We make arc-welding equipment and sell it through dealers to job shops that weld frames, tanks and farm machinery. Their parts have outgrown our short robot, and dealers lose orders for want of a longer one. We need a six-axis arc-welding robot arm, with places for its torch, wire feeder (3.4 kg) and 300 mm wire spool. The control cabinet exists already.

The arm works in spatter, fume and grinding dust, often on two shifts. No welding current may return through it. Dealers install and service it with ordinary tools: they must be able to regrease the main joints without taking the arm apart, and change the encoder batteries without losing the zero positions.

We have milling, turning, sheet-metal, welding and paint shops. Our suppliers cast, forge, mould, extrude, cut gears, heat-treat and plate, and we buy drives, bearings and connectors from the trade.

| Need | Target or limit |
|---|---|
| Yearly volume | 400 |
| Payload | 6 kg, centred 100 mm ahead of the tool flange and 100 mm off its axis |
| Reach to the wrist centre | 2,006 mm |
| Speed | first three axes 150 deg/s, next two 300, last 450 |
| Turn about the base | at least 150 degrees each way |
| Repeatability | 0.1 mm |
| Mass with feeder and torch, without wire | 320 kg at most |
| Supply from the cabinet | 200 V, 4.9 kW of motors in all |
| Stand | top plate 500 mm square, four M16 threads 30 mm deep on a 350 mm square; nothing may bear outside the plate |
| Tool flange | ISO 9409-1-40-4-M6 |
| Battery change | 15 minutes with the supply off |
| Works cost, without cabinet and welding set | 15,000 dollars |

## Design

**What the long arm weighs on its shoulder**

Reach comes first, because it sets every torque. I put the shoulder 185 mm ahead of the base axis, make the lower arm 760 mm, and set the wrist centre 1,050 mm out and 150 mm above the elbow axis. That is 185 + 760 + 1,061 = 2,006 mm.

The worst static case is the arm stretched level. My mass budget, in kg at metres from J2, is: lower arm 25 at 0.38, elbow with feeder 39 at 0.76, forearm 14 at 1.35, wrist 3 at 1.82, load 6 at 2.02. The sum is 75.6 kg m, or 742 N m. Harness and torch cable add about 20. A size 80E cycloidal reducer is rated at 784 N m, so it should carry this without a balancer, but only just.

That settles the materials. Every casting beyond J2 is of aluminium A356. In iron, even 15 kg of lower-arm casting would become 40 kg and add 25 × 0.38 × 9.81 = 93 N m, which is too much. A counterweight that took half the moment on a 0.3 m lever would weigh about 125 kg and break the mass limit. Below J2 weight does little harm, so the base is cast iron, and the turret and J1 gear case are ductile iron.

I consider driving the elbow from the shoulder through a parallel link, which would take the 16 kg of J3 motor and reducer off the elbow. But 0.02 mm of play at a 150 mm crank becomes 0.02 × 1,061 / 150 = 0.14 mm at the wrist, more than the whole repeatability target. J3's motor therefore sits on its own axis at the elbow.

**Six drives from 4.9 kW**

Motors of 1.5, 2, 1, 0.2, 0.1 and 0.1 kW use up the cabinet's allowance exactly. The three large ones are rated at 2,000 rpm and run to 4,000.

- J1: 7.2 N m × 124 × 0.8 gives about 710 N m. It lifts nothing, but must swing about 130 kg m² with the arm out. Its 2,000 N m peak does that at 15 rad/s².
- J2: 9.5 × 121 × 0.8 = 920 N m, so the reducer's 784 is the limit.
- J3: 4.8 × 121 × 0.8 = 460 N m against a size 40E reducer's 400. The load needs about 190.
- J4: 0.64 × 83 × 0.7 = 37 N m. The offset load and wrist need about 14.
- J5: 0.32 × 80 × 0.7 = 18 N m, against the same 14.
- J6: rated 7 N m, against 6 × 9.81 × 0.1 = 5.9.

The main joints turn in their reducers' angular-contact bearings. J4 hangs the whole forearm on one crossed roller bearing, good for 580 N m. Standing still it sees about 150. If J3 gave its full 1,000 N m, roughly three quarters would reach this bearing, so the controller has to hold J3 to about 750 N m with a loaded arm; even that brings 563 of the 580, so the share must first be calculated.

**Getting the harness through a turning base**

A motor on the J1 axis would be simplest, but it would push the harness outside, into the spatter. I take a hollow reducer and set the motor 105 mm off centre, driving through 24 and 81 teeth. At J1's peak the teeth carry 2,000 / 36.75 / 0.081 = 672 N over 16 mm, or 650 MPa at the flanks with a load factor of 1.65, and 385 at the rated 700 N m, where such steel endures over 600. So both gears can be hobbed last, in 42CrMo4 bought hardened and tempered, and the cost aim is spared hardening and tooth grinding. Each is cut 0.04 mm thin. The mesh's 0.08 mm shrinks to 0.08 / 81 / 36.75 × 2,006 = 0.054 mm at full reach.

The 34 mm harness is gripped in the connector box and again above the gear case, with 483 mm free between. Turning 170 degrees twists it by 352 degrees a metre, and its leads allow 360.

At full speed J1 carries ½ × 130 × 2.88² ≈ 540 J. A 20 mm pin under the turret meets a block on the drum at 171 degrees. It stands free in a pocket and bends at about 28 kN, so the blow takes 540 / 28 = 19 mm at the block, about all that the pocket allows there. Whether that spares the castings is still to be worked out. Before the pin can be replaced, it needs a thread to draw it from its blind seat.

**A one-sided arm and a slim wrist**

The lower arm stands beside the elbow, so the forearm's weight twists it. I close it into a box with walls of 9 to 11 mm and leave only three hand holes under the harness cover. Twelve M8 and six M10 hold it to the J2 carrier. At 18 and 29 kN each and a friction of 0.15 they hold (12 × 18 × 0.070 + 6 × 29 × 0.055) × 0.15 = 3.7 kN m, against a peak of 1.96. A hard steel plate spreads their heads' load over the aluminium.

For the wrist I compare motors in the elbow, with nested shafts down the forearm, and motors inside the fork, just behind the wrist. The second moves 1.4 kg of motors 0.8 m further out, which costs only 1.4 × 9.81 × 0.8 = 11 N m more at J2, and saves 0.8 m of shafts and their bearings. Belts under the two side covers run to the J5 axis. One drives J5's strain-wave gear. The other turns a cross shaft, and a mitre pair takes the motion to J6.

A hollow wrist would hide the torch cable, but it needs larger hollow gears at J5 and J6. The cost aim decides for a solid wrist and an outside cable, which a dealer can also change in minutes.

The forearm is a cast tube with walls of about 5 mm, turned at both ends and screwed to a cast fork by four M8. Their 72 kN, on a core radius of 20 mm, keeps the seam shut to 1.4 kN m. J3's peak puts about 0.36 there.

**Processes for 400 a year**

Four hundred sets don't repay dies for castings of this size, so the structure is sand-cast. That asks for 1.2 degrees of draft, cored rooms, and walls of mostly 7 to 12 mm in the large pieces. Where a motor and a reducer share an axis, both pilots are sized in one holding, or the input gear would run out of line. Most covers and brackets are laser-cut sheet, bent or rolled where needed; the fork's two side covers are cast, and the torch bracket is milled. Shafts, spindle and flange are turned. Motors, reducers, belts, mitre gears, seals and connectors are bought, and J5 and J6 share one motor type.

**Leads, welding current and service**

Power and signals enter by two rectangular plugs of different sizes, so they can't be swapped. Black conduits, 48 mm across, carry the harness over the shoulder and elbow. They slide in the lower arm, where the harness has a bow of slack for each joint. The wrist's leads part at a connector in the elbow and pass through hollow J4.

The torch stands on a 12 mm phenolic insulator and the live feeder on a phenolic plate, both with bushed screws.

The battery holder draws out of the connector panel after two screws. A 1.5 F capacitor feeds the encoders meanwhile: in 20 minutes at 0.6 mA it drops by 0.0006 × 1,200 / 1.5 = 0.48 V. That has yet to be set against the encoders' lowest back-up voltage. J1 to J4 have grease nipples and outlet plugs that are reached from outside.

Assembly starts with the J1 reducer, gears, gear case, motor and turret as one unit, screwed to the base from below. The J2 drive, lower arm, finished elbow, forearm tube, fork and wrist follow, then harness, covers and welding gear. The J1 motor later lifts out through the turret's lid.

**Check against the brief**

Reach is met at 2,006 mm. Payload is met on rated torque at every axis but J2, where it is to be tested: about 762 of 784 N m rests on estimated masses, so I want the castings weighed early. If they add over 2.2 kg m, they must be lightened or the reducer enlarged. Speeds are met: 165, 165, 175, 350, 340 and 520 deg/s, the closest being J4 at 4,860 of 5,000 rpm. Base turn is met at 170 degrees each way, with almost no twist in reserve. Repeatability is to be tested, once J1's 0.054 mm and the other joints' play are added up. Mass is estimated at 280 kg of the 320 allowed, but isn't shown until the castings' volumes are summed. Supply is met at 4.9 kW. The stand is met: the foot is 419 × 410 mm, its bolts enter 24 mm, and the connector box hangs clear of the plate. The tool flange is met. Seals keep dust from J1 to J4, but only the fork's covers have gaskets; the sheet covers need them too. The reducers' and harness's life on two shifts needs calculating. Battery time, 20 minutes by calculation, and the welding insulation are to be tested. Volume is met by the processes chosen. Cost is not costed, and needs quotes to set against the 15,000 dollars; sand castings, unground gears, the outside torch cable and the shared wrist motor serve it.

Two more limits stay open, and the buyer must be asked whether they leave enough travel. With a torch fitted, its cable has little slack, so the controller must narrow J4 and J6, by an amount not yet fixed. And the elbow's side box overhangs the lower arm, which cuts J3's travel backward.

design.py (build123d, millimetres) builds the pieces and their assembly, and ends with product, the parts list, where each made piece names the folder of its shop programs. Its other words: bodies: what moves as one, the first standing still; joins: how the copies of a body hold; joints: a tree, each at 0 in the pose drawn; couples: gears, screws, belts and cables; cables: drawn only; order: each copy with the way it comes from, and how far; show: about six seconds of the product at work; stands: false if it is held, hung or bolted down; mounted: what a wall, door or bench holds; carries: the load of its use; yearly: how many are made in a year; spec: the ratings, loads, sizes and flows of such a product; drives: what moves each axis; tools: tool points with their payload. Part 1 of 6:

FILE: design.py
"""Six-axis arc-welding robot, 6 kg at 2,006 mm reach, with torch, wire feeder and spool."""

import functools
import math
from bisect import bisect
from collections import namedtuple
from itertools import accumulate

from build123d import *


# ---------------------------------------------------------------- axes and pose
MOUNT_Z = 24  # the mounting face; the anchor bolts go so far into the cell's stand
SHOULDER_X, SHOULDER_Z = -185, 540  # J2, from J1 and the mounting face
ARM = 760  # J2 to J3
ELBOW_RISE = 150  # J3 to the J4 line
FOREARM = 1050  # J3 to the wrist centre
WRIST = 100  # wrist centre to the flange
ARM_LEAN, FOREARM_RISE, WRIST_DROP = 54, 11, 65

ORIGIN = Location()
BASE_AT = Pos(0, 0, MOUNT_Z)  # the base and the turret are drawn from it
SHOULDER_PLACE = Pos(SHOULDER_X, 0, SHOULDER_Z)
SHOULDER_AT = BASE_AT * SHOULDER_PLACE
ARM_AT = SHOULDER_AT * Rot(0, ARM_LEAN - 90, 0)  # x runs to the elbow
ELBOW_AT = Pos((ARM_AT * Pos(ARM, 0, 0)).position) * Rot(0, FOREARM_RISE, 0)  # -x runs to the wrist
FOREARM_AT = ELBOW_AT * Pos(0, 0, ELBOW_RISE)
WRIST_AT = FOREARM_AT * Pos(-FOREARM, 0, 0) * Rot(0, -90 - WRIST_DROP, 0)  # z runs to the flange

# ---------------------------------------------------------------- shop sizes
DRAFT = 1.2
SLOPE = math.tan(math.radians(DRAFT))
LEAD_IN = 0.5  # chamfer at every seat and spigot
SLIP, PILOT_SLIP, WIDE_SLIP = 0.03, 0.05, 0.12  # comes off a spigot that slides into its seat; off a large pilot (H7/h7); off a reducer's output flange, which centres no gear
RING_PRESS, IRON_PRESS = 0.03, 0.01  # a bearing's seat is so much under its outer ring: in aluminium, in iron or steel
SEAT_PRESS, PIN_PRESS = 0.015, 0.02  # a shaft is so much over a bearing's bore; a reamed hole so much under its pin
DIAMOND_SLIP, DIAMOND_LAND, DIAMOND_ANGLE = 0.05, 0.2, 60  # head of a diamond pin: what comes off its diameter, its lands as a share of it, angle between its flanks
PITCH = {3: 0.5, 4: 0.7, 5: 0.8, 6: 1, 8: 1.25, 10: 1.5, 12: 1.75, 14: 2, 16: 2}
TAP_DRILL = {3: 2.5, 4: 3.3, 5: 4.2, 6: 5, 8: 6.8, 10: 8.5, 12: 10.2, 14: 12, 16: 14}
CLEARANCE = {3: 3.4, 4: 4.5, 5: 5.5, 6: 6.6, 8: 9, 10: 11, 12: 13.5, 14: 15.5}
CAP_HEAD = {3: (5.5, 2.5), 4: (7, 3), 5: (8.5, 4), 6: (10, 5), 8: (13, 6), 10: (16, 8), 12: (18, 10), 14: (21, 12), 16: (24, 14)}  # ISO 4762: head, key
WASHER = {5: (5.3, 10, 1), 6: (6.4, 12, 1.6), 16: (17, 30, 3)}  # ISO 7089
TOOTHED_WASHER = (6.4, 11, 0.7)  # DIN 6798 A, M6; pressed flat
Key = namedtuple("Key", "w h in_shaft in_hub")
KEYS = {8: Key(2, 2, 1.2, 1), 14: Key(5, 5, 3, 2.3), 24: Key(8, 7, 4, 3.3)}  # DIN 6885, by the shaft's diameter
SHEET, PLATE, THICK, PANEL_T = 1.52, 3.04, 4.76, 6.35  # 16 and 11 gauge, 3/16 and 1/4 inch
ZERO_HOLE = (4, 6)  # diameter, depth: one on each side of each joint; with the axis at zero, the mastering gauge enters both

# ---------------------------------------------------------------- bought drives
Cycloid = namedtuple("Cycloid", "od flange pcd screws m pilot back nose out_d out_z bore")
J1_GEAR = Cycloid(250, 18, 233, 14, 10, 199, 28, 34, 170, 44, 71)  # hollow size 100C
J2_GEAR = Cycloid(222, 20, 204, 16, 8, 190, 26, 40, 160, 58, 42)  # size 80E
J3_GEAR = Cycloid(190, 14, 175, 16, 8, 160, 24, 34, 128, 52, 42)  # size 40E
OUT_SEAL_WALL, OUT_SEAL_W, LIP_PRESS = 10, 10, 0.25
O_RING, O_GROOVE = 2, (1.55, 2.7, 6)  # cord; groove: depth, width, distance from a reducer's flange
J1_FACE_RING, HUB_FACE_RING, PORT_RING, GREASE_PORT = 80, 48, 8, 5  # bores of the O-rings on the carriers' faces, and of the grease ways
Wave = namedtuple("Wave", "od flange pcd screws m body back out_d out_z out_pcd out_screws out_m shaft bore tail")
J4_GEAR = Wave(147, (0, 11), 132, 12, 5, 115, 32.5, 97, 25, 72, 12, 5, 54, 36, 7)  # hollow size 32; its crossed roller bears 580 N m
J5_GEAR = Wave(76, (-6, 0), 67, 8, 3, 58, 6, 44, 28, 24, 8, 4, 8, 0, 20)  # flat size 17
J6_GEAR = Wave(74, (0, 7), 64, 8, 3, 54, 28, 44, 15, 19, 8, 3, 8, 0, 33.5)  # size 14
WAVE_INPUT_PCD, WAVE_INPUT_M = 45, 4
J4_RING_Z, J4_GALLERY, J4_WAY = (-4, -16), (1.5, 5), (52.5, 3)  # old grease leaves behind the teeth for a gallery (depth, width) between two O-rings; way: radius, bore
Servo = namedtuple("Servo", "frame flange length pilot pilot_h pcd m shaft shaft_l cap")
J1_MOTOR = Servo(130, 12, 154, 110, 5, 145, 8, 24, 50, 30)
J2_MOTOR = Servo(130, 12, 190, 110, 5, 145, 8, 24, 50, 30)
J3_MOTOR = Servo(130, 12, 136, 110, 5, 145, 8, 24, 50, 30)
J4_MOTOR = Servo(60, 7, 118, 50, 3, 70, 4, 14, 28, 22)
WRIST_MOTOR = Servo(40, 5, 102, 30, 2.5, 46, 3, 8, 24, 20)
BELT_PITCH, BELT_W, BELT_BACK, BELT_LAND = 3, 9, 0.8, 0.38  # HTD 3M
BELT_TOOTH = [(0.35, 1.15), (0.85, 0.55), (1.05, 0)]  # half a tooth: along the belt, depth
PULLEY_HUB, PULLEY_RIM, PULLEY_FACE, PULLEY_COLLAR = 7.5, 1.2, 10.3, 4  # the collar centres the J4 pulley on the reducer's input shaft
PULLEY_MID = PULLEY_HUB + PULLEY_RIM + PULLEY_FACE / 2
J4_TEETH, J4_MOTOR_TEETH, J4_BELT_TEETH = 60, 36, 110
WRIST_TEETH, J5_BELT_TEETH, J6_BELT_TEETH = 30, 160, 210
MITRE_MODULE, MITRE_TEETH, MITRE_FACE, MITRE_HUB, MITRE_END = 1.25, 20, 5, 18, 21.5

# ---------------------------------------------------------------- base
DRUM_R, DRUM_WALL, DRUM_LIFT = 205, 10, 5
DRUM_H, DISC_Z = 218, 223  # the running gap between two cast faces
BAND_R, BAND_BORE_R, BAND_Z = 207, 187, 183
FOOT, FOOT_T, LUG_FROM = 410, 20, 106
FOOT_BOLTS, FOOT_HOLE_D, FOOT_SPOT_D, FOOT_SPOT_Z = 350, 18, 34, 18
BOX_X, BOX_HALF, BOX_TOP, BOX_WALL, BOX_RIM = 374, 115, 140, 7, 17
WEB_Z, WEB_T, WEB_BOSS_R, WEB_BOSS_Z = 60, 14, 95, 54
J1_OUT_Z, J1_OUT_PCD, J1_OUT_SCREWS, PILOT_DEPTH = 78, 142, 9, 4
RIB_T, RIB_Z, RIB_FROM, RIB_ANGLES = 10, 30, 98, (45, 90, 135, 180, 225, 315)  # none stands behind the hatch or over the harness
DRAIN_R, DRAIN_D, DRAIN_ANGLES = 150, 8, (20, 160, 200, 340)
RIM_HOLE_Z, RIM_HOLE_PAIR, RIM_HOLE_STEP = 199, 22, 30
HATCH_ANGLE, HATCH_Z, HATCH_SCREW_ANGLE, HATCH_SCREW_Z = 24, (7, 124), 20, (16, 114)
HATCH_WINDOW, HATCH_WINDOW_Z, HATCH_NOTCH_Y = (116, 96), 63, -135  # the web is cut back behind it, so that a hand gets to the harness
STOP_ANGLE, STOP_W, STOP_T, STOP_H = 165, 44, 24, 19.05
STOP_DOWEL, STOP_DOWEL_IN = (8, 28), 14  # keys the block to the drum
Connector = namedtuple("Connector", "y flange screws cut")  # rectangular; the two sizes don't mate with each other
POWER, SIGNAL = Connector(-10, (43, 113), (32, 103), (35, 86)), Connector(-68, (43, 93), (32, 83), (35, 66))  # sizes 16B and 10B
SOCKET_Z, EARTH_X, EARTH_Z, BREATHER_XY, BOX_SCREW_XY = 72, (296, 316), 24, (324, 69), (330, -87)
BOARD_SIZE, BOARD_T, BOARD_HOLES, BOARD_YZ, STANDOFF = (66, 48), 1.6, (58, 40), (61, 97), 8
BOARD_PLUGS, BOARD_HOLE_D = ((0, -15), (20, 0)), 3.2  # battery in, encoders out
BATTERY_SIZE, BATTERY_FLANGE, BATTERY_YZ, BATTERY_SCREWS = (58, 44, 16), (76, 50, 3), (58, 48), 68  # its holder draws out of the panel from outside
TUBE_D, TUBE_BORE, TUBE_SEAT_D, TUBE_TOP = 60, 50.8, 58, 212
BUSH_BORE, BUSH_LIP, BUSH_ROUND, BUSH_L = 46, 3, 4, 14  # lines the tube's lower mouth
J1_OUTLET_R, J1_OUTLET_ANGLE, J1_OUTLET_Z, J1_OUTLET_BOSS = 74, 120, 66, 28  # old grease leaves under the reducer, through the web
BOX_FLOOR_Z, DRUM_WINDOW = 14, (170, 40)
GRIP_X, GRIP_Z, GRIP_SIZE, GRIP_PAIR = 274, 38, (78, 40, 16), 62  # the harness is gripped on a cross wall in the box; from there it loops to the panel
GRIP_WALL_Y, GRIP_WALL_T, GRIP_WALL_Z, GRIP_WALL_GAP, BASE_EARTH_Y = (-70, 40), 10, 49, 44, -56
EARTH_LAND_D, EARTH_BOSS_H, SPOT_DEPTH = 16, 3, 0.4  # spot faces and faced bosses are masked, and stay bare
J1_DOWEL_AT = (60, 320)  # clocks the carrier, and so its grease outlet, to the base: radius, angle

# ---------------------------------------------------------------- J1 gear case and spur stage
J1_SEAT_Z = J1_OUT_Z + J1_GEAR.out_z
CASE_R, CASE_BODY_R, CASE_ROOM_R, CASE_FLANGE_Z, CASE_TOP = 172, 143, 94, 186, 208
CASE_PCD, CASE_SCREWS, CASE_GAP = 314, 10, 42
# Each gear is thinned by BACKLASH: the mesh has 0.08, which is 0.054 mm at full reach. The shop grinds no teeth, so they are hobbed last,
# in steel that is bought hardened and tempered, and bear 650 MPa at J1's peak
SPUR_MODULE, WHEEL_TEETH, PINION_TEETH, BACKLASH = 2, 81, 24, 0.04
SPUR_CENTRES = SPUR_MODULE * (WHEEL_TEETH + PINION_TEETH) / 2
WHEEL_Z, WHEEL_W, WHEEL_BORE, WHEEL_PCD = 158, 16, 70, 112
PINION_W, PINION_HUB, PINION_L = 20, 42, 42
WHEEL_BEARING, TUBE_SEAL = (80, 100, 10), (60, 80, 8)
WHEEL_FLOAT = 0.5  # the reducer locates the wheel; the bearing's outer ring slides into an H7 seat, and has this end float
J1_MOTOR_ANGLE, PINION_POCKET = 90, 60
J1_INLET_R, J1_INLET_ANGLE = (152, 83), 147  # new grease comes down through the turret at the first radius, and enters over the wheel at the second
RELIEF_D, RELIEF_W, RELIEF_HOLE, RELIEF_PCD, RELIEF_LIFT = 105, 60, 42, 96, 50  # plate on two pillars that holds the harness at the turning end of J1
HARNESS_D, WRIST_HARNESS_D = 34, 14

# ---------------------------------------------------------------- turret: outlines are (x, z, corner radius)
TURRET_WALL, DISC_TOP, DISC_CROWN, RING_R, RING_BORE, FLOOR_TOP = 8, 248, 12, 176, 136, 232
DECK_R, DECK_TOP, DECK_FROM = 203, 312, -40
BARREL_R, BARREL_Y, BARREL_CUP_R = 137, (-66, 70), 126
NECK = [(-190, 236, 10), (-276, 452, 10), (-100, 452, 10), (-90, 236, 10)]
NECK_Y = (-53, 60)
NECK_ROOM = [(-182, 238, 6), (-250, 410, 6), (-107, 410, 6), (-98, 238, 6)]
PLATFORM = [(-96, 227, 14), (-96, 370, 14), (98, 370, 14), (124, 336, 14), (124, 227, 14)]
PLATFORM_Y, PLATFORM_TOP = (-64, 210), 365
SIDE_BOX = [(-134, 225, 14), (-134, 312, 14), (-36, 364, 40), (66, 356, 30), (102, 330, 14), (102, 225, 14)]
SIDE_BOX_Y = -207
STEP, STEP_Y = [(-148, 240, 8), (-148, 338, 8), (-60, 338, 8), (-60, 240, 8)], -112
TAIL, TAIL_Y = [(170, 224, 8), (170, 308, 8), (268, 305, 8), (268, 224, 8)], (-90, 45)
EYE_BOSS, EYE_BOSS_Y, EYE_Y = [(14, 268, 20), (14, 366, 13), (62, 366, 13), (62, 268, 20)], -248, -224
EYE_POCKET, EYE_POCKET_Z = (22, 42, 8), 302  # cores the boss out under the eye's thread
FAR_EYE_X, FAR_EYE_Y, FAR_BOSS_Y, FAR_BOSS = (102, -100), 176, 204, (36, 330, 371)  # with the near eye they stand round the centre of mass; boss: width, from z, to z
EYE_M, EYE_THREAD, EYE_COLLAR, EYE_RING = 12, 20.5, (30, 10), (30, 54)  # DIN 580, 340 kg
BOSS_SCREW_Z, NECK_HOLE_XZ = 257, (-196, 375)
BARREL_HOLE_R, BARREL_HOLE_ANGLES = 127, (232, 327)  # two tapped holes in the barrel's rim, beside the arm
J1_ZERO_ANGLE, J1_ZERO_Z, J2_ZERO_PAD, J2_ZERO_Y = 135, (211, 230), (16, 30), (-52, -86)
BUFFER_D, BUFFER_H, BUFFER_Y, BUFFER_SEAT_Y = 50, 36, -150, -184
J2_LIMITS, BUFFER_REACH = (-155, 100), (238, 272)  # from upright; where the arm meets each buffer
# The padded pin that meets the stop block stands free in a pocket. Struck at full speed and reach, it bends there at about 28 kN,
STRIKER_R, STRIKER_D, STRIKER_PAD_D, STRIKER_H, STRIKER_POCKET, STRIKER_ROOT = 223, 20, 26, 31, (42, 25), 40
J2_SEAT_Y, J2_MOTOR_Y, INPUT_SEAL, INPUT_WAY = -45, 26, (40, 72, 7), 66  # the motor's pilot is bored through this way, from the reducer's side
TURRET_COVER = [(-124, 236, 6), (-124, 304, 6), (-36, 351, 20), (10, 348, 6), (10, 236, 6)]
TURRET_COVER_SCREWS = [(-17, 340), (-115, 245), (1, 245)]
TURRET_WINDOW = [(-106, 254, 10), (-106, 296, 10), (-44, 328, 10), (-8, 328, 10), (-8, 254, 10)]
LID_XY, LID_SIZE, LID_SCREWS = (0, 70), (160, 246), (76, 228)  # a straight driver passes the J2 barrel
LID_WINDOW, PLUG_WINDOW = 138, (112, -34)  # the J1 motor lifts out through the first; the second (width, to y) leaves room for its plugs and a hand
STAND = [(-78, 262, 8), (-78, 400, 20), (-20, 600, 60), (54, 736, 40), (144, 709, 40), (62, 540, 60), (62, 440, 10), (112, 368, 10), (140, 364, 6), (140, 330, 6), (104, 262, 8)]
STAND_T, STAND_EYE, STAND_SCREWS = 9.53, (-44, 432, 10), [(x, z) for x in (-56, 84) for z in (282, 338)]
SPOOL_XZ, SPOOL_CASE_R, SPOOL_CASE_W, SPOOL_PCD = (88, 684), 182, 136, 50
CONDUIT_D, GROMMET_D, GROMMET_RIM, GROMMET_LIP = 48, 56, 5, 3
CONDUIT_SLIDE = 45  # each conduit reaches so far into the lower arm, and slides there as its joint turns
LEAD_HOLE, LEAD_WAYS = 22, ((9, -4), (5, 5))  # grommet of the J3 motor's leads: their diameters and places

# ---------------------------------------------------------------- lower arm
HUB_R, HEAD_R, ARM_EDGE, ARM_WALL = 103, 88, 9, 9
ARM_PLAN = [(-130, -133), (0, -133, 60), (98, -200, 50), (606, -200, 40), (700, -130, 60), (880, -130), (880, -76), (680, -76, 200), (520, -107, 400), (290, -107, 400), (80, -76, 200), (-130, -76)]  # (x, y, corner radius)
ARM_COVER_Y, HUB_FLOOR_Y, HEAD_FLOOR_Y = -197, -117, -112
# Steel plates spread the screws' preload over the aluminium. Their backs are ground and the heads sit in spot faces, so no paint is clamped
HUB_PAD_Y, HEAD_PAD_Y, LOAD_PLATE_T, LOAD_PLATE_GAP = -120, -116, 6.2, 1
HUB_SKIRT, HEAD_SKIRT, CUP_GAP = (124, -70, -95), (99, -74, -90), 5  # radius, from y, to y; the running gaps at cast faces
HUB_DISH_R, HEAD_DISH_R, DISH_HALF = 86, 71, 72
BULKHEAD_X, BULKHEAD_T, ARM_LIP = (122, 598), 8, 10
ARM_WINDOW_X, ARM_WINDOW = (220, 360, 500), (84, 72, 16)  # under the cover the arm is a closed box with three hand holes; it twists 4.9 mrad under 1,000 N m
ARM_CONDUIT_Y, ARM_RIB_X, ARM_RIB_Y = -162, (245, 360, 475), -136
ARM_DRAIN_X, ARM_DRAIN_Z = (335, 505), 22
BOW_X, BOW_RISE, BOW_RAMP = ((210, 312), (408, 510)), 58, 21  # each bow of the harness gives its joint 50 mm
ARM_COVER_HALF, ARM_COVER_SCREW_X, ARM_COVER_SCREW_Z = (82, 74), (142, 360, 578), 61
J2_OUTER_SCREWS, J2_INNER_SCREWS = (70, (-21.5, -7, 7, 21.5)), (55, (-10.5, 10.5))  # radius, angles in each of three groups
J3_OUT_SCREWS = [(x, z) for z in (-41, 41) for x in (-29, 0, 29)]
OUT_DOWEL, OUT_DOWEL_IN, HUB_DOWEL_AT, HEAD_DOWEL_AT = (10, 30), 15, (62, 60), (48, 180)  # clock the arm to the carriers: radius, angle
J3_OUTLET_R = 45  # old grease leaves J3 through the carrier and the arm's head
J3_BUFFER_X, J3_BUFFER_Y, J3_BUFFER_D, J3_BUFFER_H = 662, -102, 30, (20, 12)  # on the front edge, on the back edge

# ---------------------------------------------------------------- elbow
ELBOW_WALL, ELBOW_HUB_R, ELBOW_HUB_Y = 8, 117, (-70, 40)
ELBOW_WEB = [(-108, -30), (-118, 66, 36), (-168, 68, 10), (-168, 150, 10), (86, 150, 10), (116, 10)]
ELBOW_HEAD = [(-172, 102, 16), (-172, 240, 30), (-150, 284, 16), (70, 255, 16), (91, 134, 16), (22, 109, 20), (-57, 102, 20)]
WEB_POCKETS = [[(-136, 126), (-136, 80, 8), (-104, 58, 5), (-82, 86, 30), (-40, 112), (-40, 126)], [(24, 140), (24, 116), (66, 99, 30), (92, 74, 4), (79, 140)]]  # they lighten the web beside the hub
ELBOW_HEAD_Y, ELBOW_SKIM = (-204, 90), 3
FOLD_PAD, FOLD_PAD_Y = [(-140, 92, 4), (-140, 112, 4), (-94, 112, 4), (-94, 92, 4)], -124  # it meets the front buffer
J3_ZERO_ANGLE, J3_ZERO_R, J3_ZERO_PAD, J3_ZERO_Y = 36, 136, (26, 22), (-56, -82)
NOSE_X, NOSE_R, NOSE_WAIST_R = -206, 86, 83
J3_SEAT_Y, J4_SEAT_X, J4_WALL_X = -48, -156, -136
J4_SEAL = (120, 150, 12)
J4_PORT_X, J4_PORT_ANGLE, J4_ZERO_X, J4_ZERO_ANGLE = -184, 203, -198, 186
J4_OUTLET_ANGLE = 45
J4_MOTOR_X, J4_MOTOR_ANGLE, J4_LUG_Y, J4_LUG_X, J4_LUG_PAIR = -93, 27, -126, -139, 36
J4_LUG_SPAN, J4_LUG_STEP = (-168, -148, -129), 3  # root, shoulder and end of the lug: the motor's bracket slides in a milled rebate
ELBOW_COVER = [(-160, 111, 8), (-160, 238, 20), (-143, 272, 8), (60, 245, 8), (78, 140, 8), (20, 118, 20), (-57, 111, 20)]
ELBOW_COVER_SCREWS = [(-149, 120), (44, 140), (-137, 261), (52, 236)]
ELBOW_WINDOW = [(-152, 134, 8), (-152, 234, 14), (-126, 250, 10), (34, 232, 14), (54, 214, 10), (58, 160, 10), (14, 132, 20), (-57, 122, 20), (-130, 122, 8)]
PLUG_D, PLUG_HOLE, SIDE_PLUG_XZ, FRONT_PLUG_YZ = 46, 36, (-118, 168), (-146, 182)
ELBOW_CONDUIT_XY = (-17, -162)  # the conduit clears the lower arm's head and its screws
INLINE_Y, INLINE_RISE, INLINE_D, INLINE_SPAN, INLINE_HOLE = -108, 37, 26, (-18, 18, 50), 6.5  # the wrist's leads part here
REAR_COVER_Y, REAR_COVER_SIZE, REAR_COVER_SCREWS, REAR_WINDOW = -40, (92, 200), (76, 184), (60, 164)
FEEDER_Y, FEEDER_PLATE, FEEDER_PLATE_SCREWS, FEEDER_SCREWS = -60, (-100, 150, 130), (150, 106), (90, 76)  # plate: from, to, width
FEEDER_PAD, FEEDER_PAD_T, FEEDER_BUSH = (190, 94, 6), 6.35, (5.2, 7, 10, 12, 2)  # the feeder is live: insulating plate; bush, which reaches into the plate: bore, outside, length, head, its height
TONGUE_X, TONGUE_W, HOOK_R, HOOK_ANGLE = 236, 80, 39, 175
CLAMP_X, CLAMP_PAIR, CLAMP_GAP, HOSE_BRACKET = 226, 60, 34, (198, 302, 84)  # bracket: from, to, height
WELD_LEADS_D, WELD_SLEEVE_D, CLEAT_L, SPACER_D = 26, 44, 20, 12  # a rubber cleat holds the leads; their loose sleeve begins behind it

# ---------------------------------------------------------------- forearm
SPINDLE_RECESS, SPINDLE_WEB, SPINDLE_PCD = 83, 10, 95
LINER_D, LINER_BORE, LINER_SEAT_D, LINER_TAIL, LINER_COLLAR = 34, 30, 37, 81, 50
ROOT_X, ROOT_R, ROOT_T, SEAM_X, SEAM_R, TUBE_R, TUBE_WALL = -208, 79, 14, -606, 59.5, 72, 5
# The fork's inner flange is screwed to the tube's end wall, on a pilot and a dowel. Four M8 at 18 kN keep it shut to 1,400 N m; J3's peak gives 360
SEAM_PCD, SEAM_PILOT, SEAM_SOCKET, SEAM_WALL, SEAM_FLANGE, SEAM_BORE, SEAM_FACE_D = 88, (72, 4), 12, 20, 14, 64, 102
ROOT_FACE_D, ROOT_FACE_DEPTH = 106, 2  # the root screws' heads bear on a face that is turned through the tube's mouth
ROOT_ACCESS_D, NOSE_PLUG_X, NOSE_BOSS = 11, -938, (18, 10)  # the key's ways to the root screws and, through the fork's nose, to the seam screws
NOSE_BOSS_RUN = 24  # each plug's boss runs on into the cheek, which feeds it
BRACKET_HOLE_X, BRACKET_HOLE_ANGLES = (-580, -640), (-10, 10, 80, 100, 170, 190)  # pairs of tapped holes for cable brackets, on the tube and on the fork
TUBE_LINE_X, TUBE_LINE = (-256, -563), (2, 1)  # a groove ends the tube's collar at each end: width, depth
TUBE_HOLE_Z, TUBE_HOLE_ANGLES = 30, (83, 97)  # two tapped holes under the root
SUPPORT_X, SUPPORT_PAD, SUPPORT_Z, SUPPORT_PAIR = -908, (44, 48), 58, 28  # the torch cable's support stands on a pad on the fork
SUPPORT_W, SUPPORT_RISE, SUPPORT_HOLE, SUPPORT_BORE = 68, 64, 48, 38
FORK_ROWS = [(606, -59.5, 59.5, -59.5, 59.5, 2), (650, -59, 59, -58, 58, 2.1), (700, -61, 61, -57, 57, 2.8), (760, -64, 64, -56, 56, 4), (850, -64, 64, -55, 55, 4.5), (950, -64, 64, -53, 53, 4.5)]
FORK_ROOM_ROWS = [(622.5, -53, 53, -53, 53, 2), (650, -53, 53, -52, 52, 2.1), (700, -54, 54, -52, 52, 2.8), (760, -50, 50, -51, 51, 4.5), (850, -50, 50, -50, 50, 5), (944, -50, 50, -48, 48, 5)]
FORK_NOSE, CHEEK_R, CHEEK_Y, CHEEK_FROM = 42, 49, (46, 68), -738
POCKET_HALF, POCKET_Y, MOTOR_WINDOW = 33, 56, (-812, 150, 44)  # window: x, length, height
J5_SEAT_Y, J5_BEARING, J5_BEARING_Y, CROSS_BEARING = -54, (50, 65, 7), 49, (8, 19, 6)
J5_SLIDE, J5_FLOAT = 0.015, 0.6  # the reducer locates the wrist; the trunnion slides in its bearing, and has this end float
J5_PILOT = (8, 16)  # a dowel on the axis centres the reducer's output; its hole is reamed with the trunnion's bore
CROSS_SEAL, CROSS_KEY_L, CROSS_KEY_AT = (10, 16, 4), 10, (16, 71)
J5_ZERO_Y, J6_ZERO_Z = (51, 35), (63, 93)
PULLEY_Y, MOTOR_PLATE_SIZE, MOTOR_PLATE_SCREWS = 60.5, (62, 64), (48, 55)
FORK_COVER_R, FORK_COVER_H, FORK_COVER_WALL, FORK_COVER_EDGE, FORK_COVER_LUG, FORK_COVER_DRAFT, FORK_COVER_BOSS = 47.5, 17.5, 3.5, 8, 6, 8, 7
FORK_COVER_SCREW_X, FORK_COVER_SCREW_R, GASKET_T, GASKET_FITTED = (-955, -822), 43, 0.5, 0.4

# ---------------------------------------------------------------- wrist and torch
WRIST_R, WRIST_HALF, WRIST_NECK_R, WRIST_COLLAR_R, J6_SEAT_Z = 45, 44, 42, 44.5, 71
WRIST_BORE, WRIST_WALL_Y, TRUNNION_Y, TRUNNION_PCD = 32, -18, 30, 41
TRUNNION_FROM, TRUNNION_TO, TRUNNION_COLLAR = 22, 59, 54
FLANGE_D, FLANGE_PCD, FLANGE_RECESS, FLANGE_RECESS_DEPTH, FLANGE_DOWEL = 50, 40, 25, 9.5, 6  # ISO 9409-1-40-4-M6; the recess is free for 6.5 over its screws
FLANGE_SPIGOT = (8, 2)
INSULATOR_D, INSULATOR_T, INSULATOR_PILOT, BRACKET_W = 56, 12, 5, 50
BRACKET = [(-28, 112, 3), (40, 112, 8), (117, 150, 3), (117, 238, 3), (101, 238, 3), (101, 168, 12), (34, 136, 12), (-28, 136, 3)]  # (x, z, corner radius)
TORCH_X, SENSOR_Z, SENSOR_W, SENSOR_SCREWS = 145, (162, 224), 56, (34, 36)
SENSOR_DOWEL, SENSOR_DOWEL_PAIR = (5, 16), 36
NECK_FROM, NECK_STRAIGHT, NECK_BEND_R, NECK_ANGLE, NECK_D, NOZZLE_D, NOZZLE_L = 338, 50, 90, 35, 18, 22, 80


# ================================================================ places, outlines and holes
UP = (Align.CENTER, Align.CENTER, Align.MIN)


def facing(point, way, across=None):
    """A place whose z points the given way."""
    across = across or ((1, 0, 0) if abs(Vector(way).normalized().X) < 0.9 else (0, 1, 0))
    way = Vector(way).normalized()
    return Plane(point, Vector(across) - way * way.dot(Vector(across)), way).location


def near(y, x=0, z=0):
    """A place on a face that looks toward -y; its x and y are the link's x and z."""
    return facing((x, y, z), (0, -1, 0))


def far(y, x=0, z=0):
    return facing((x, y, z), (0, 1, 0))


def ahead(x, y=0, z=0):
    """A place on a face that looks toward the wrist."""
    return facing((x, y, z), (-1, 0, 0))


def under(z, x=0, y=0):
    return facing((x, y, z), (0, 0, -1))


def polar(r, angle):
    return r * math.cos(math.radians(angle)), r * math.sin(math.radians(angle))


def circle_of(place, pcd, count, first=0):
    return [place * Pos(*polar(pcd / 2, first + k * 360 / count)) for k in range(count)]


def corners_of(width, height):
    return [(sx * width / 2, sy * height / 2) for sx, sy in ((-1, -1), (1, -1), (1, 1), (-1, 1))]


def spots(place, points):
    return [place * Pos(*p) for p in points]


def radial(r, angle, z):
    return facing((*polar(r, angle), z), (*polar(1, angle), 0), (*polar(1, angle + 90), 0))


def point_of(place):
    return [round(v, 4) + 0.0 for v in place.position]


def way_of(place):
    return [round(v, 6) + 0.0 for v in Plane(place).z_dir]


def outline(corners):
    """A face through corners (x, y) or (x, y, radius)."""
    turn = sum(a[0] * b[1] - b[0] * a[1] for a, b in zip(corners, corners[1:] + corners[:1]))
    with BuildSketch() as sketch:
        Polygon(*[c[:2] for c in (corners if turn > 0 else corners[::-1])], align=None)
        for x, y, *radius in corners:
            if radius and radius[0]:
                fillet(sketch.vertices().sort_by_distance((x, y, 0))[0], radius[0])
    return sketch.face()


def oblong(width, height, radius, x=0, y=0):
    return outline([(x + u, y + v, radius) for u, v in corners_of(width, height)])


def disc(r, x=0, y=0):
    return Face(Wire.make_circle(r, Plane((x, y, 0))))


def inset(face, wall):
    return Face(face.outer_wire().offset_2d(-wall, Kind.INTERSECTION))


def prism(face, place, depth):
    """The face, laid at the place and drawn along its z."""
    return Solid.extrude(place * face, Plane(place).z_dir * depth)


def turned(profile, place=ORIGIN):
    """A round solid from its half section (r, z) or (r, z, radius)."""
    return place * Solid.revolve(Plane.XZ * outline(profile), 360, Axis.Z)


def ring(bore, outside, z0, z1, place=ORIGIN):
    return turned([(bore / 2, z0), (outside / 2, z0), (outside / 2, z1), (bore / 2, z1)], place)


def block(face, y_near, y_far, edge):
    """A cast block: its outline at the parting y = 0, drafted to both sides, with rounded end edges."""
    with BuildPart() as part:
        for y in (y_near, y_far):
            if y:
                half = extrude(Plane.XZ * face, amount=abs(y), taper=DRAFT, mode=Mode.PRIVATE).solid()
                half = half.fillet(edge, half.faces().sort_by(Axis.Y)[0].edges()) if edge else half
                add(half if y < 0 else half.mirror(Plane.XZ))
    return part.solid()


def on_block(corners, side, x, y, drafted=True):
    """The place on a block's side (from that corner to the next, clockwise) above x and y."""
    a, b = (Vector(c[0], 0, c[1]) for c in (corners[side], corners[(side + 1) % len(corners)]))
    along = (b - a).normalized()
    out = Vector(-along.Z, 0, along.X)
    lean = SLOPE * drafted
    point = a + along * ((x - a.X) / along.X if abs(along.X) > 0.5 else (x - a.Z) / along.Z)
    return facing(point - out * lean * abs(y) + Vector(0, y, 0), out + Vector(0, math.copysign(lean, y), 0), along)


Seat = namedtuple("Seat", "place steps")  # a stepped bore: (diameter, depth) from the mouth inward
Drilled = namedtuple("Drilled", "place d depth thread thread_depth sink sink_depth reamed", defaults=(0, 0, 0, 0, False))


def bored(seat):
    """What a seat takes away, with a lead-in at each step."""
    profile, top = [(0, 0)], 0
    for d, depth in seat.steps:
        profile += [(d / 2 + LEAD_IN, -top), (d / 2, -top - LEAD_IN), (d / 2, -depth)]
        top = depth
    return turned(profile + [(0, -top)], seat.place)


def tapped(places, m, depth):
    return [Drilled(place, TAP_DRILL[m], depth + 3 * PITCH[m], m, depth) for place in places]


def right_through(holes, thickness=PLATE):
    """The same tapped holes, through a plate or wall."""
    return [hole for h in holes for hole in tapped([h.place], h.thread, thickness + 2.5 * PITCH[h.thread])]


def zero_hole(place):
    return Drilled(place, *ZERO_HOLE, reamed=True)


def keyed(shaft, hub):
    """The shaft's place, turned so that its key (on +x) lies in the hub's keyway (on +y)."""
    return facing(shaft.position, Plane(shaft).z_dir, Plane(hub).y_dir)


def drilled(hole):
    """What a hole takes away. A sink without a depth is a countersink."""
    r = (hole.thread or hole.d) / 2
    if hole.sink_depth:
        profile = [(hole.sink / 2, 1), (hole.sink / 2, -hole.sink_depth), (r, -hole.sink_depth)]
    else:
        profile = [(hole.sink / 2, 1), (hole.sink / 2, 0), (r, r - hole.sink / 2)] if hole.sink else [(r, 1)]
    if hole.thread:
        profile += [(r, -hole.thread_depth), (hole.d / 2, -hole.thread_depth)]
    return turned([(0, 1), *profile, (hole.d / 2, -hole.depth), (0, -hole.depth)], hole.place)


def machine(seats=(), holes=()):
    """Cuts seats and holes out of the part that is being built."""
    for tool in seats:
        add(bored(tool), mode=Mode.SUBTRACT)
    if holes:
        add([drilled(hole) for hole in holes], mode=Mode.SUBTRACT)


class Screws:
    """A set of like screws on a link. Each place lies under a head; grip is what the screw passes before its thread."""

    sets = {}

    def __init__(self, name, link, places, m, length, grip, kind="ISO4762", finish="black steel"):
        self.name, self.link, self.places, self.m, self.length, self.grip, self.kind, self.finish = name, link, places, m, length, grip, kind, finish
        Screws.sets[name] = self

    def through(self, piece=ORIGIN, sunk=0):
        """The clearance holes, for a piece that stands at that place on the link."""
        sink = 2.24 * self.m + 0.2 if self.kind == "ISO10642" else CLEARANCE[self.m] + CAP_HEAD[self.m][0] - self.m + 0.4 if sunk else 0
        return [Drilled(piece.inverse() * p * Pos(0, 0, sunk), CLEARANCE[self.m], self.grip + sunk + 1, sink=round(sink, 1), sink_depth=sunk) for p in self.places]

    def threads(self, piece=ORIGIN):
        return tapped([piece.inverse() * p * Pos(0, 0, -self.grip) for p in self.places], self.m, round(self.length - self.grip + 2 * PITCH[self.m], 1))

    def fitted(self):
        screw = make_screw(self.kind, self.m, self.length)
        return [self.link * place * screw for place in self.places]

    def copies(self):
        return [f"{self.name}-{k + 1}" for k in range(len(self.places))]

    def steps(self):
        """Screws that point the same way go in together."""
        ways = {}
        for copy, place in zip(self.copies(), self.places):
            ways.setdefault(tuple(way_of(self.link * place)), []).append(copy)
        return [{"put": copies, "from": list(way), "travel": self.length + 2} for way, copies in ways.items()]


def bought_threads(holes):
    """The tapped holes of a bought piece, for the product's list."""
    ends = lambda h, depth: [round(v, 3) for v in (h.place * Pos(0, 0, -depth)).position]
    return [{"male": False, "d": h.thread, "pitch": PITCH[h.thread], "from": ends(h, 0), "to": ends(h, h.thread_depth)} for h in holes if h.thread]


def stud_thread(m, length):
    return [{"male": True, "d": m, "pitch": PITCH[m], "from": [0, 0, 0], "to": [0, 0, -length]}]


# ================================================================ lofted bodies
def section(x, y0, y1, z0, z1, n, slope):
    """The outline across X at x. n: 2 an ellipse, 6 nearly square. Both halves lean in from z = 0 by slope, the draft."""
    y, half, edges = (y0 + y1) / 2, (y1 - y0) / 2, []
    for high in (z1, z0):
        lean = min(slope * abs(high), 0.6 * half)
        turns = [k * math.pi / 400 for k in range(401)]
        rise = [abs(math.sin(t)) ** (2 / n) if 0 < k < 400 else 0 for k, t in enumerate(turns)]
        fine = [Vector(x, y + (half - lean * r) * math.copysign(abs(math.cos(t)) ** (2 / n), math.cos(t)), high * r) for t, r in zip(turns, rise)]
        run = [0, *accumulate((b - a).length for a, b in zip(fine, fine[1:]))]
        marks = [(bisect(run, s := run[-1] * k / 12) - 1, s) for k in range(1, 12)]
        points = [fine[0], *(fine[i] + (fine[i + 1] - fine[i]) * ((s - run[i]) / (run[i + 1] - run[i])) for i, s in marks), fine[-1]]
        ways = [Vector(0, -lean, way * high).normalized() * (run[-1] / 12) for way in (1, -1)]
        edges.append(Edge.make_spline(points, ways, parameters=list(range(13)), scale=False))
    return Wire(edges)


def even(rows, count=26):
    """Rows at even steps, on curves that pass through the given ones and never overshoot them."""
    steps = [math.hypot(b[0] - a[0], max(abs(v - u) for u, v in zip(a[1:5], b[1:5]))) for a, b in zip(rows, rows[1:])]
    rates = [[(v - u) / h for u, v in zip(a, b)] for a, b, h in zip(rows, rows[1:], steps)]
    slopes = [rates[0], *([2 * p * q / (p + q) if p * q > 0 else 0 for p, q in zip(a, b)] for a, b in zip(rates, rates[1:])), rates[-1]]
    out = []
    for i in range(count):
        s, k = i * sum(steps) / (count - 1), 0
        while k < len(steps) - 1 and s > steps[k]:
            s, k = s - steps[k], k + 1
        t, h = s / steps[k], steps[k]
        out.append([(1 + 2 * t) * (1 - t) ** 2 * a + t * (1 - t) ** 2 * h * p + t * t * (3 - 2 * t) * b + t * t * (t - 1) * h * q for a, b, p, q in zip(rows[k], rows[k + 1], slopes[k], slopes[k + 1])])
    return out


def fork_loft(rows, nose):
    """A smooth solid toward -x through rows (distance, y0, y1, z0, z1, n), closed by a barrel about y."""
    x, y0, y1, z0, z1, n = rows[-1]
    barrel = [(x - nose * (1 - math.sqrt(1 - f * f)), y0, y1, z0 * f, z1 * f, n) for f in (1, 0.99, 0.97, 0.93, 0.87, 0.8, 0.7, 0.6, 0.5, 0.4, 0.3, 0.2)]
    laid = even(rows[:-1] + barrel)
    return Solid.make_loft([section(-r[0], *r[1:], SLOPE * min(r[5] - 2, 1)) for r in laid])


# ================================================================ where the drives, covers and screws sit
def pitch_radius(teeth):
    return teeth * BELT_PITCH / (2 * math.pi)


def belt_centres(first, second, teeth):
    r1, r2, centres = pitch_radius(first), pitch_radius(second), teeth * BELT_PITCH / 2
    for _ in range(20):
        a = math.asin((r1 - r2) / centres)
        centres = (teeth * BELT_PITCH - r1 * (math.pi + 2 * a) - r2 * (math.pi - 2 * a)) / (2 * math.cos(a))
    return centres


def pulley_places(belt_place, first, second, teeth):
    """The middles of both pulleys, each turned so that its grooves take the belt's teeth."""
    r1, r2, centres = pitch_radius(first), pitch_radius(second), belt_centres(first, second, teeth)
    a = math.asin((r1 - r2) / centres)
    lag = BELT_PITCH / 2 - centres * math.cos(a) % BELT_PITCH
    return belt_place * Rot(0, 0, 90 - math.degrees(a - BELT_PITCH / 2 / r1)), belt_place * Pos(centres, 0) * Rot(0, 0, 90 - math.degrees(a + lag / r2))


def motor_screws(name, link, place, motor, length):
    return Screws(name, link, circle_of(place * under(-motor.flange), motor.pcd, 4, 45), motor.m, length, motor.flange)


def case_screws(name, link, place, gear, length):
    return Screws(name, link, circle_of(place * Pos(0, 0, gear.flange), gear.pcd, gear.screws, 180 / gear.screws), gear.m, length, gear.flange)


def arm_half(x):
    """Half the lower arm's depth at x."""
    return (HUB_R - (HUB_R - HEAD_R) * x / ARM) / math.sqrt(1 - ((HUB_R - HEAD_R) / ARM) ** 2)


def arm_edge(x, y, side):
    return facing((x, y, side * arm_half(x)), ((HUB_R - HEAD_R) / ARM, 0, side * math.sqrt(1 - ((HUB_R - HEAD_R) / ARM) ** 2)))


# base
RIM_ANGLES = range(RIM_HOLE_STEP // 2, 360, RIM_HOLE_STEP)
RIM_SAG = BAND_R - math.sqrt(BAND_R**2 - (RIM_HOLE_PAIR / 2) ** 2)
RIM_PAIR = [(-RIM_HOLE_PAIR / 2, 0), (RIM_HOLE_PAIR / 2, 0)]
STOP_PLACE = Rot(0, 0, STOP_ANGLE) * Pos(0, 0, RIM_HOLE_Z - STOP_H / 2)
HATCH_PLACE = Rot(0, 0, -90)
PANEL_Z = (DRUM_LIFT + BOX_TOP) / 2
PANEL_SIZE = (2 * BOX_HALF - 8, BOX_TOP - DRUM_LIFT - 10)
PANEL_PLACE = facing((BOX_X, 0, PANEL_Z), (1, 0, 0))
PANEL_FRONT, PANEL_BACK = PANEL_PLACE * Pos(0, 0, PANEL_T), PANEL_PLACE * Rot(0, 180, 0)
SOCKET_PLACES = spots(PANEL_FRONT, [(size.y, SOCKET_Z - PANEL_Z) for size in (POWER, SIGNAL)])
BOARD_PLACE = PANEL_BACK * Pos(-BOARD_YZ[0], BOARD_YZ[1] - PANEL_Z, STANDOFF)
STANDOFF_PLACES = spots(BOARD_PLACE * Pos(0, 0, -STANDOFF), corners_of(*BOARD_HOLES))
BATTERY_PLACE = PANEL_FRONT * Pos(BATTERY_YZ[0], BATTERY_YZ[1] - PANEL_Z)
CLAMP_BORE, CLAMP_SCREWS, CLAMP_FOOT = 36, 50, 3  # harness saddle
BOX = [(120, DRUM_LIFT + 1, 9), (120, BOX_TOP, 9), (BOX_X + 40, BOX_TOP, 9), (BOX_X + 40, DRUM_LIFT + 1, 9)]
GRIP_PLACE, BREATHER_PLACE = facing((GRIP_X, 0, GRIP_Z), (1, 0, 0)), on_block(BOX, 1, *BREATHER_XY)
GRIP_SCREWS = Screws("Grip screw", BASE_AT, spots(GRIP_PLACE * Pos(0, 0, GRIP_SIZE[2]), [(-GRIP_PAIR / 2, 0), (GRIP_PAIR / 2, 0)]), 5, 25, GRIP_SIZE[2], finish="zinc steel")
BOX_SCREW = Screws("Box screw", BASE_AT, [on_block(BOX, 1, *BOX_SCREW_XY)], 5, 8, 0, "ISO7380", "zinc steel")
ANCHOR_PLACES, ANCHOR_GRIP = spots(Pos(0, 0, FOOT_SPOT_Z), corners_of(FOOT_BOLTS, FOOT_BOLTS)), FOOT_SPOT_Z + WASHER[16][2]
ANCHOR_BOLTS = Screws("Anchor bolt", BASE_AT, [p * Pos(0, 0, WASHER[16][2]) for p in ANCHOR_PLACES], 16, ANCHOR_GRIP + MOUNT_Z, ANCHOR_GRIP)
STOP_DOWEL_PLACE = radial(BAND_R, STOP_ANGLE, RIM_HOLE_Z)
HATCH_SCREWS = Screws("Hatch screw", BASE_AT, [radial(DRUM_R + SHEET, -90 + side * HATCH_SCREW_ANGLE, z) for side in (-1, 1) for z in HATCH_SCREW_Z], 5, 10, SHEET, "ISO7380")
STOP_SCREWS = Screws("Stop screw", BASE_AT, spots(radial(BAND_R + STOP_T, STOP_ANGLE, RIM_HOLE_Z), RIM_PAIR), 8, 40, STOP_T + RIM_SAG)
PANEL_SCREWS = Screws("Panel screw", BASE_AT, spots(PANEL_FRONT, [(u * (BOX_HALF - 11), v * (PANEL_SIZE[1] / 2 - 7)) for u in (-1, 0.25, 1) for v in (-1, 1)]), 5, 14, PANEL_T, finish="zinc steel")
SOCKET_FIXING = Screws("Socket screw", BASE_AT, [p for place, size in zip(SOCKET_PLACES, (POWER, SIGNAL)) for p in spots(place * Pos(0, 0, 4), corners_of(*size.screws))], 4, 10, 4, finish="zinc steel")

BOARD_SCREWS = Screws("Board screw", BASE_AT, spots(BOARD_PLACE * Pos(0, 0, BOARD_T), corners_of(*BOARD_HOLES)), 3, 6, BOARD_T, finish="zinc steel")
BATTERY_FIXING = Screws("Battery screw", BASE_AT, spots(BATTERY_PLACE * Pos(0, 0, BATTERY_FLANGE[2]), [(-BATTERY_SCREWS / 2, 0), (BATTERY_SCREWS / 2, 0)]), 3, 8, BATTERY_FLANGE[2], finish="zinc steel")
CLAMP_POINTS = [(0, -CLAMP_SCREWS / 2, CLAMP_FOOT), (0, CLAMP_SCREWS / 2, CLAMP_FOOT)]
EARTH_SCREW = Screws("Earth screw", BASE_AT, [near(-BOX_HALF, x, EARTH_Z) for x in EARTH_X], 6, 8, 0, finish="zinc steel")
TERMINAL_T, TERMINAL_PLACE, BASE_TERMINAL_PLACE = 1, PANEL_FRONT * Pos(20, 106 - PANEL_Z, -SPOT_DEPTH), GRIP_PLACE * Pos(BASE_EARTH_Y, 0, EARTH_BOSS_H) * Rot(0, 0, 180)
TERMINAL_GRIP = TERMINAL_T + TOOTHED_WASHER[2]  # each terminal lies on bare metal, under a toothed washer
terminal_screw = lambda name, link, place, length: Screws(name, link, [place * Pos(0, 0, TERMINAL_GRIP)], 6, length, TERMINAL_GRIP, finish="zinc steel")
TERMINAL_SCREW, BASE_TERMINAL_SCREW = terminal_screw("Terminal screw", BASE_AT, TERMINAL_PLACE, 8), terminal_screw("Base terminal screw", BASE_AT, BASE_TERMINAL_PLACE, 12)

# J1
J1_GEAR_PLACE = under(J1_SEAT_Z)
J1_MOTOR_PLACE = Rot(0, 0, J1_MOTOR_ANGLE) * facing((SPUR_CENTRES, 0, CASE_TOP), (0, 0, -1), (-1, 0, 0))
WHEEL_PLACE = Rot(0, 0, J1_MOTOR_ANGLE + 180 / WHEEL_TEETH) * Pos(0, 0, WHEEL_Z)
PINION_PLACE = J1_MOTOR_PLACE * Pos(0, 0, J1_MOTOR.shaft_l) * Rot(180, 0, 0)
J1_OUT_FIXING = Screws("J1 carrier screw", BASE_AT, circle_of(under(WEB_BOSS_Z), J1_OUT_PCD, J1_OUT_SCREWS, 20), 12, 40, J1_OUT_Z - WEB_BOSS_Z)
J1_DOWEL_PLACE = Pos(*polar(*J1_DOWEL_AT), J1_OUT_Z)
J1_CASE_SCREWS = case_screws("J1 case screw", BASE_AT, J1_GEAR_PLACE, J1_GEAR, 35)
WHEEL_SUNK = 6.5
WHEEL_SCREWS = Screws("Centre wheel screw", BASE_AT, circle_of(WHEEL_PLACE * Pos(0, 0, WHEEL_W - WHEEL_SUNK), WHEEL_PCD, 6), 6, 16, WHEEL_W - WHEEL_SUNK)
J1_MOTOR_SCREWS = motor_screws("J1 motor screw", BASE_AT, J1_MOTOR_PLACE, J1_MOTOR, 22)
CASE_STEP = (360 - 2 * CASE_GAP) / (CASE_SCREWS - 1)
TURRET_SCREWS = Screws("Turret screw", BASE_AT, [under(CASE_FLANGE_Z, *polar(CASE_PCD / 2, J1_MOTOR_ANGLE + CASE_GAP + k * CASE_STEP)) for k in range(CASE_SCREWS)], 10, 40, CASE_TOP - CASE_FLANGE_Z)
DOWEL_D, DOWEL_L = 8, 24
DOWEL_PLACES = [Pos(*polar(CASE_PCD / 2, J1_MOTOR_ANGLE + CASE_GAP + k * CASE_STEP), CASE_TOP) for k in (1.5, 7.5)]
PINION_SET_PLACE = facing((J1_MOTOR.shaft / 2 + 3, 0, (PINION_W + PINION_L) / 2), (1, 0, 0))
J1_NIPPLE_PLACE = Pos(*polar(J1_INLET_R[0], J1_INLET_ANGLE), DISC_TOP + DISC_CROWN * (1 - (J1_INLET_R[0] - 4) / DRUM_R))
J1_INLET_PORT, J1_OUTLET_PORT = Pos(*polar(J1_INLET_R[0], J1_INLET_ANGLE), CASE_TOP), Pos(*polar(J1_OUTLET_R, J1_OUTLET_ANGLE), J1_OUT_Z)
J1_WAY_PLACE, J1_OUTLET_PLACE = radial(CASE_R, J1_INLET_ANGLE, (CASE_FLANGE_Z + CASE_TOP) / 2), radial(DRUM_R, J1_OUTLET_ANGLE, J1_OUTLET_Z)
RELIEF_POINTS = [(-RELIEF_PCD / 2, 0), (RELIEF_PCD / 2, 0)]
TURRET_RELIEF_PLACE = Pos(0, 0, CASE_TOP + RELIEF_LIFT)
TURRET_RELIEF_SCREWS = Screws("Turret relief screw", BASE_AT, spots(TURRET_RELIEF_PLACE * Pos(0, 0, PLATE), RELIEF_POINTS), 4, 60, RELIEF_LIFT + PLATE, finish="zinc steel")

# turret
BUFFER_FEET = [SHOULDER_PLACE * Rot(0, limit - 90, 0) * arm_edge(reach, BUFFER_Y, side) * Pos(0, 0, BUFFER_H + 1.5) * Rot(180, 0, 0) for limit, reach, side in zip(J2_LIMITS, BUFFER_REACH, (1, -1))]
BUFFER_PLACES = [facing(foot.position, Plane(foot).z_dir - Vector(0, SLOPE, 0)) for foot in BUFFER_FEET]
STRIKER_PLACE = under(DISC_Z, *polar(STRIKER_R, STOP_ANGLE - 180))
STRIKER_L = STRIKER_H + STRIKER_POCKET[1] + STRIKER_ROOT
FAR_BOSSES = [[(x + u * FAR_BOSS[0] / 2, z, 4) for u, z in ((-1, FAR_BOSS[1]), (-1, FAR_BOSS[2]), (1, FAR_BOSS[2]), (1, FAR_BOSS[1]))] for x in FAR_EYE_X]
EYE_X = (EYE_BOSS[1][0] + EYE_BOSS[2][0]) / 2
EYE_PLACES = [on_block(EYE_BOSS, 1, EYE_X, EYE_Y), *(on_block(boss, 1, x, FAR_EYE_Y) for boss, x in zip(FAR_BOSSES, FAR_EYE_X))]
BOSS_SCREW = Screws("Side box screw", BASE_AT, [near(SIDE_BOX_Y, EYE_X, BOSS_SCREW_Z)], 6, 10, 0)
J2_ZERO_X = SHOULDER_X - BARREL_R - 5
TURRET_CONDUIT_PLACE = on_block(SIDE_BOX, 1, -88, -156)
TURRET_COVER_PLACE = near(SIDE_BOX_Y)
LID_PLACE = Pos(*LID_XY, PLATFORM_TOP)
STAND_PLACE = near(PLATFORM_Y[1] + STAND_T)
SPOOL_PLACE = far(PLATFORM_Y[1] + STAND_T, *SPOOL_XZ)
TURRET_COVER_FIXING = Screws("Turret cover screw", BASE_AT, spots(TURRET_COVER_PLACE * Pos(0, 0, SHEET), TURRET_COVER_SCREWS), 5, 10, SHEET, "ISO7380", "zinc steel")
LID_FIXING = Screws("Lid screw", BASE_AT, spots(LID_PLACE * Pos(0, 0, SHEET), corners_of(*LID_SCREWS)), 5, 10, SHEET, "ISO7380", "zinc steel")
STAND_FIXING = Screws("Stand screw", BASE_AT, [far(PLATFORM_Y[1] + STAND_T, x, z) for x, z in STAND_SCREWS], 8, 20, STAND_T)
SPOOL_SCREWS = Screws("Spool holder screw", BASE_AT, circle_of(near(PLATFORM_Y[1], *SPOOL_XZ), SPOOL_PCD, 3, 90), 6, 20, STAND_T)

# J2
J2_GEAR_PLACE = SHOULDER_PLACE * near(J2_SEAT_Y)
J2_MOTOR_PLACE = SHOULDER_PLACE * facing((0, J2_MOTOR_Y, 0), (0, -1, 0), (0, 0, -1))
J2_OUT_Y = J2_SEAT_Y - J2_GEAR.out_z
J2_CASE_SCREWS = case_screws("J2 case screw", BASE_AT, J2_GEAR_PLACE, J2_GEAR, 35)
J2_MOTOR_SCREWS = motor_screws("J2 motor screw", BASE_AT, J2_MOTOR_PLACE, J2_MOTOR, 25)
INPUT_FROM, INPUT_WEB = 10, 20  # an input gear starts this far from the motor's face, and has this web under its screw
input_screw = lambda name, link, place, motor: Screws(name, link, [place * Pos(0, 0, motor.shaft_l + INPUT_WEB)], 8, 35, INPUT_WEB)
J2_INPUT_SCREW = input_screw("J2 input screw", BASE_AT, J2_MOTOR_PLACE, J2_MOTOR)
HUB_PLATE_PLACE, HEAD_PLATE_PLACE = near(HUB_PAD_Y), near(HEAD_PAD_Y, ARM)
LOAD_GRIP = LOAD_PLATE_T - SPOT_DEPTH
hub_pattern = lambda r, angles: spots(HUB_PLATE_PLACE * Pos(0, 0, LOAD_GRIP), [polar(r, group + a) for group in (0, 120, 240) for a in angles])
HUB_OUTER_SCREWS = Screws("Hub screw M8", ARM_AT, hub_pattern(*J2_OUTER_SCREWS), 8, 35, J2_OUT_Y - HUB_PAD_Y + LOAD_GRIP)
HUB_INNER_SCREWS = Screws("Hub screw M10", ARM_AT, hub_pattern(*J2_INNER_SCREWS), 10, 40, J2_OUT_Y - HUB_PAD_Y + LOAD_GRIP)
J2_NIPPLE_PLACE = near(HUB_PAD_Y, -J2_INNER_SCREWS[0])
J2_OUTLET_PLACE = far(J2_MOTOR_Y, SHOULDER_X + 76, SHOULDER_Z)

# lower arm and J3
J3_OUT_Y = J3_SEAT_Y - J3_GEAR.out_z
HEAD_SCREWS = Screws("Head screw", ARM_AT, spots(HEAD_PLATE_PLACE * Pos(0, 0, LOAD_GRIP), J3_OUT_SCREWS), 14, 40, J3_OUT_Y - HEAD_PAD_Y + LOAD_GRIP)
OUT_DOWEL_PLACES = [near(J2_OUT_Y) * Pos(*polar(*HUB_DOWEL_AT)), near(J3_OUT_Y, ARM) * Pos(*polar(*HEAD_DOWEL_AT))]
ARM_COVER_PLACE = near(ARM_COVER_Y)
ARM_COVER_SCREWS = Screws("Arm cover screw", ARM_AT, spots(ARM_COVER_PLACE * Pos(0, 0, PLATE), [(x, side * ARM_COVER_SCREW_Z) for x in ARM_COVER_SCREW_X for side in (-1, 1)]), 5, 12, PLATE, "ISO7380", "grey steel")
ARM_GROMMET_PLACES = [facing((x, ARM_CONDUIT_Y, 0), (way, 0, 0)) for x, way in zip(BULKHEAD_X, (-1, 1))]
ARM_CLAMP_PLACE = near(ARM_RIB_Y, ARM_RIB_X[1])
ARM_CLAMP_SCREWS = Screws("Arm saddle screw", ARM_AT, spots(ARM_CLAMP_PLACE, CLAMP_POINTS), 5, 12, CLAMP_FOOT, finish="zinc steel")
ARM_TERMINAL_PLACE = near(ARM_RIB_Y - EARTH_BOSS_H, ARM_RIB_X[2], -CLAMP_SCREWS / 2)
ARM_TERMINAL_SCREW = terminal_screw("Arm terminal screw", ARM_AT, ARM_TERMINAL_PLACE, 12)
J3_BUFFER_PLACES = [arm_edge(J3_BUFFER_X, J3_BUFFER_Y, side) for side in (1, -1)]
J3_GEAR_PLACE = near(J3_SEAT_Y)
J3_MOTOR_PLACE = facing((0, ELBOW_HUB_Y[1], 0), (0, -1, 0), (1, 0, 0))
J3_CASE_SCREWS = case_screws("J3 case screw", ELBOW_AT, J3_GEAR_PLACE, J3_GEAR, 30)
J3_MOTOR_SCREWS = motor_screws("J3 motor screw", ELBOW_AT, J3_MOTOR_PLACE, J3_MOTOR, 25)
J3_INPUT_SCREW = input_screw("J3 input screw", ELBOW_AT, J3_MOTOR_PLACE, J3_MOTOR)
J3_NIPPLE_PLACE, J3_OUTLET_PLACE = far(ELBOW_HUB_Y[1], 0, -86), HEAD_PLATE_PLACE * Pos(J3_OUTLET_R, 0)

# elbow and J4
J4_GEAR_PLACE = ahead(J4_SEAT_X, 0, ELBOW_RISE)
J4_HOUSING_PLACE, J4_GALLERY_Z = J4_GEAR_PLACE * Rot(0, 0, J4_OUTLET_ANGLE), sum(J4_RING_Z) / 2
J4_INPUT_X = J4_SEAT_X + J4_GEAR.back + J4_GEAR.tail
J4_PULLEY_W = 2 * PULLEY_RIM + PULLEY_FACE
J4_TOWARD = (0, *polar(1, 180 - J4_MOTOR_ANGLE))
J4_BELT_PLACE = facing((J4_INPUT_X + J4_PULLEY_W / 2, 0, ELBOW_RISE), (-1, 0, 0), J4_TOWARD)
J4_PULLEY_PLACES = pulley_places(J4_BELT_PLACE, J4_TEETH, J4_MOTOR_TEETH, J4_BELT_TEETH)
J4_INPUT_PLACE = J4_PULLEY_PLACES[0] * Pos(0, 0, J4_BELT_PLACE.position.X - J4_SEAT_X)
J4_MOTOR_PLACE = facing((J4_MOTOR_X, *tuple(J4_PULLEY_PLACES[1].position)[1:]), (-1, 0, 0), (0, -1, 0))
J4_CASE_SCREWS = Screws("J4 case screw", ELBOW_AT, circle_of(J4_HOUSING_PLACE * Pos(0, 0, J4_GEAR.flange[1]), J4_GEAR.pcd, J4_GEAR.screws, 180 / J4_GEAR.screws), J4_GEAR.m, 22, J4_GEAR.flange[1])
J4_PULLEY_SCREWS = Screws("J4 pulley screw", ELBOW_AT, circle_of(J4_PULLEY_PLACES[0] * under(-J4_PULLEY_W / 2), WAVE_INPUT_PCD, 6), WAVE_INPUT_M, 18, J4_PULLEY_W)
J4_MOTOR_SCREWS = motor_screws("J4 motor screw", ELBOW_AT, J4_MOTOR_PLACE, J4_MOTOR, 12)
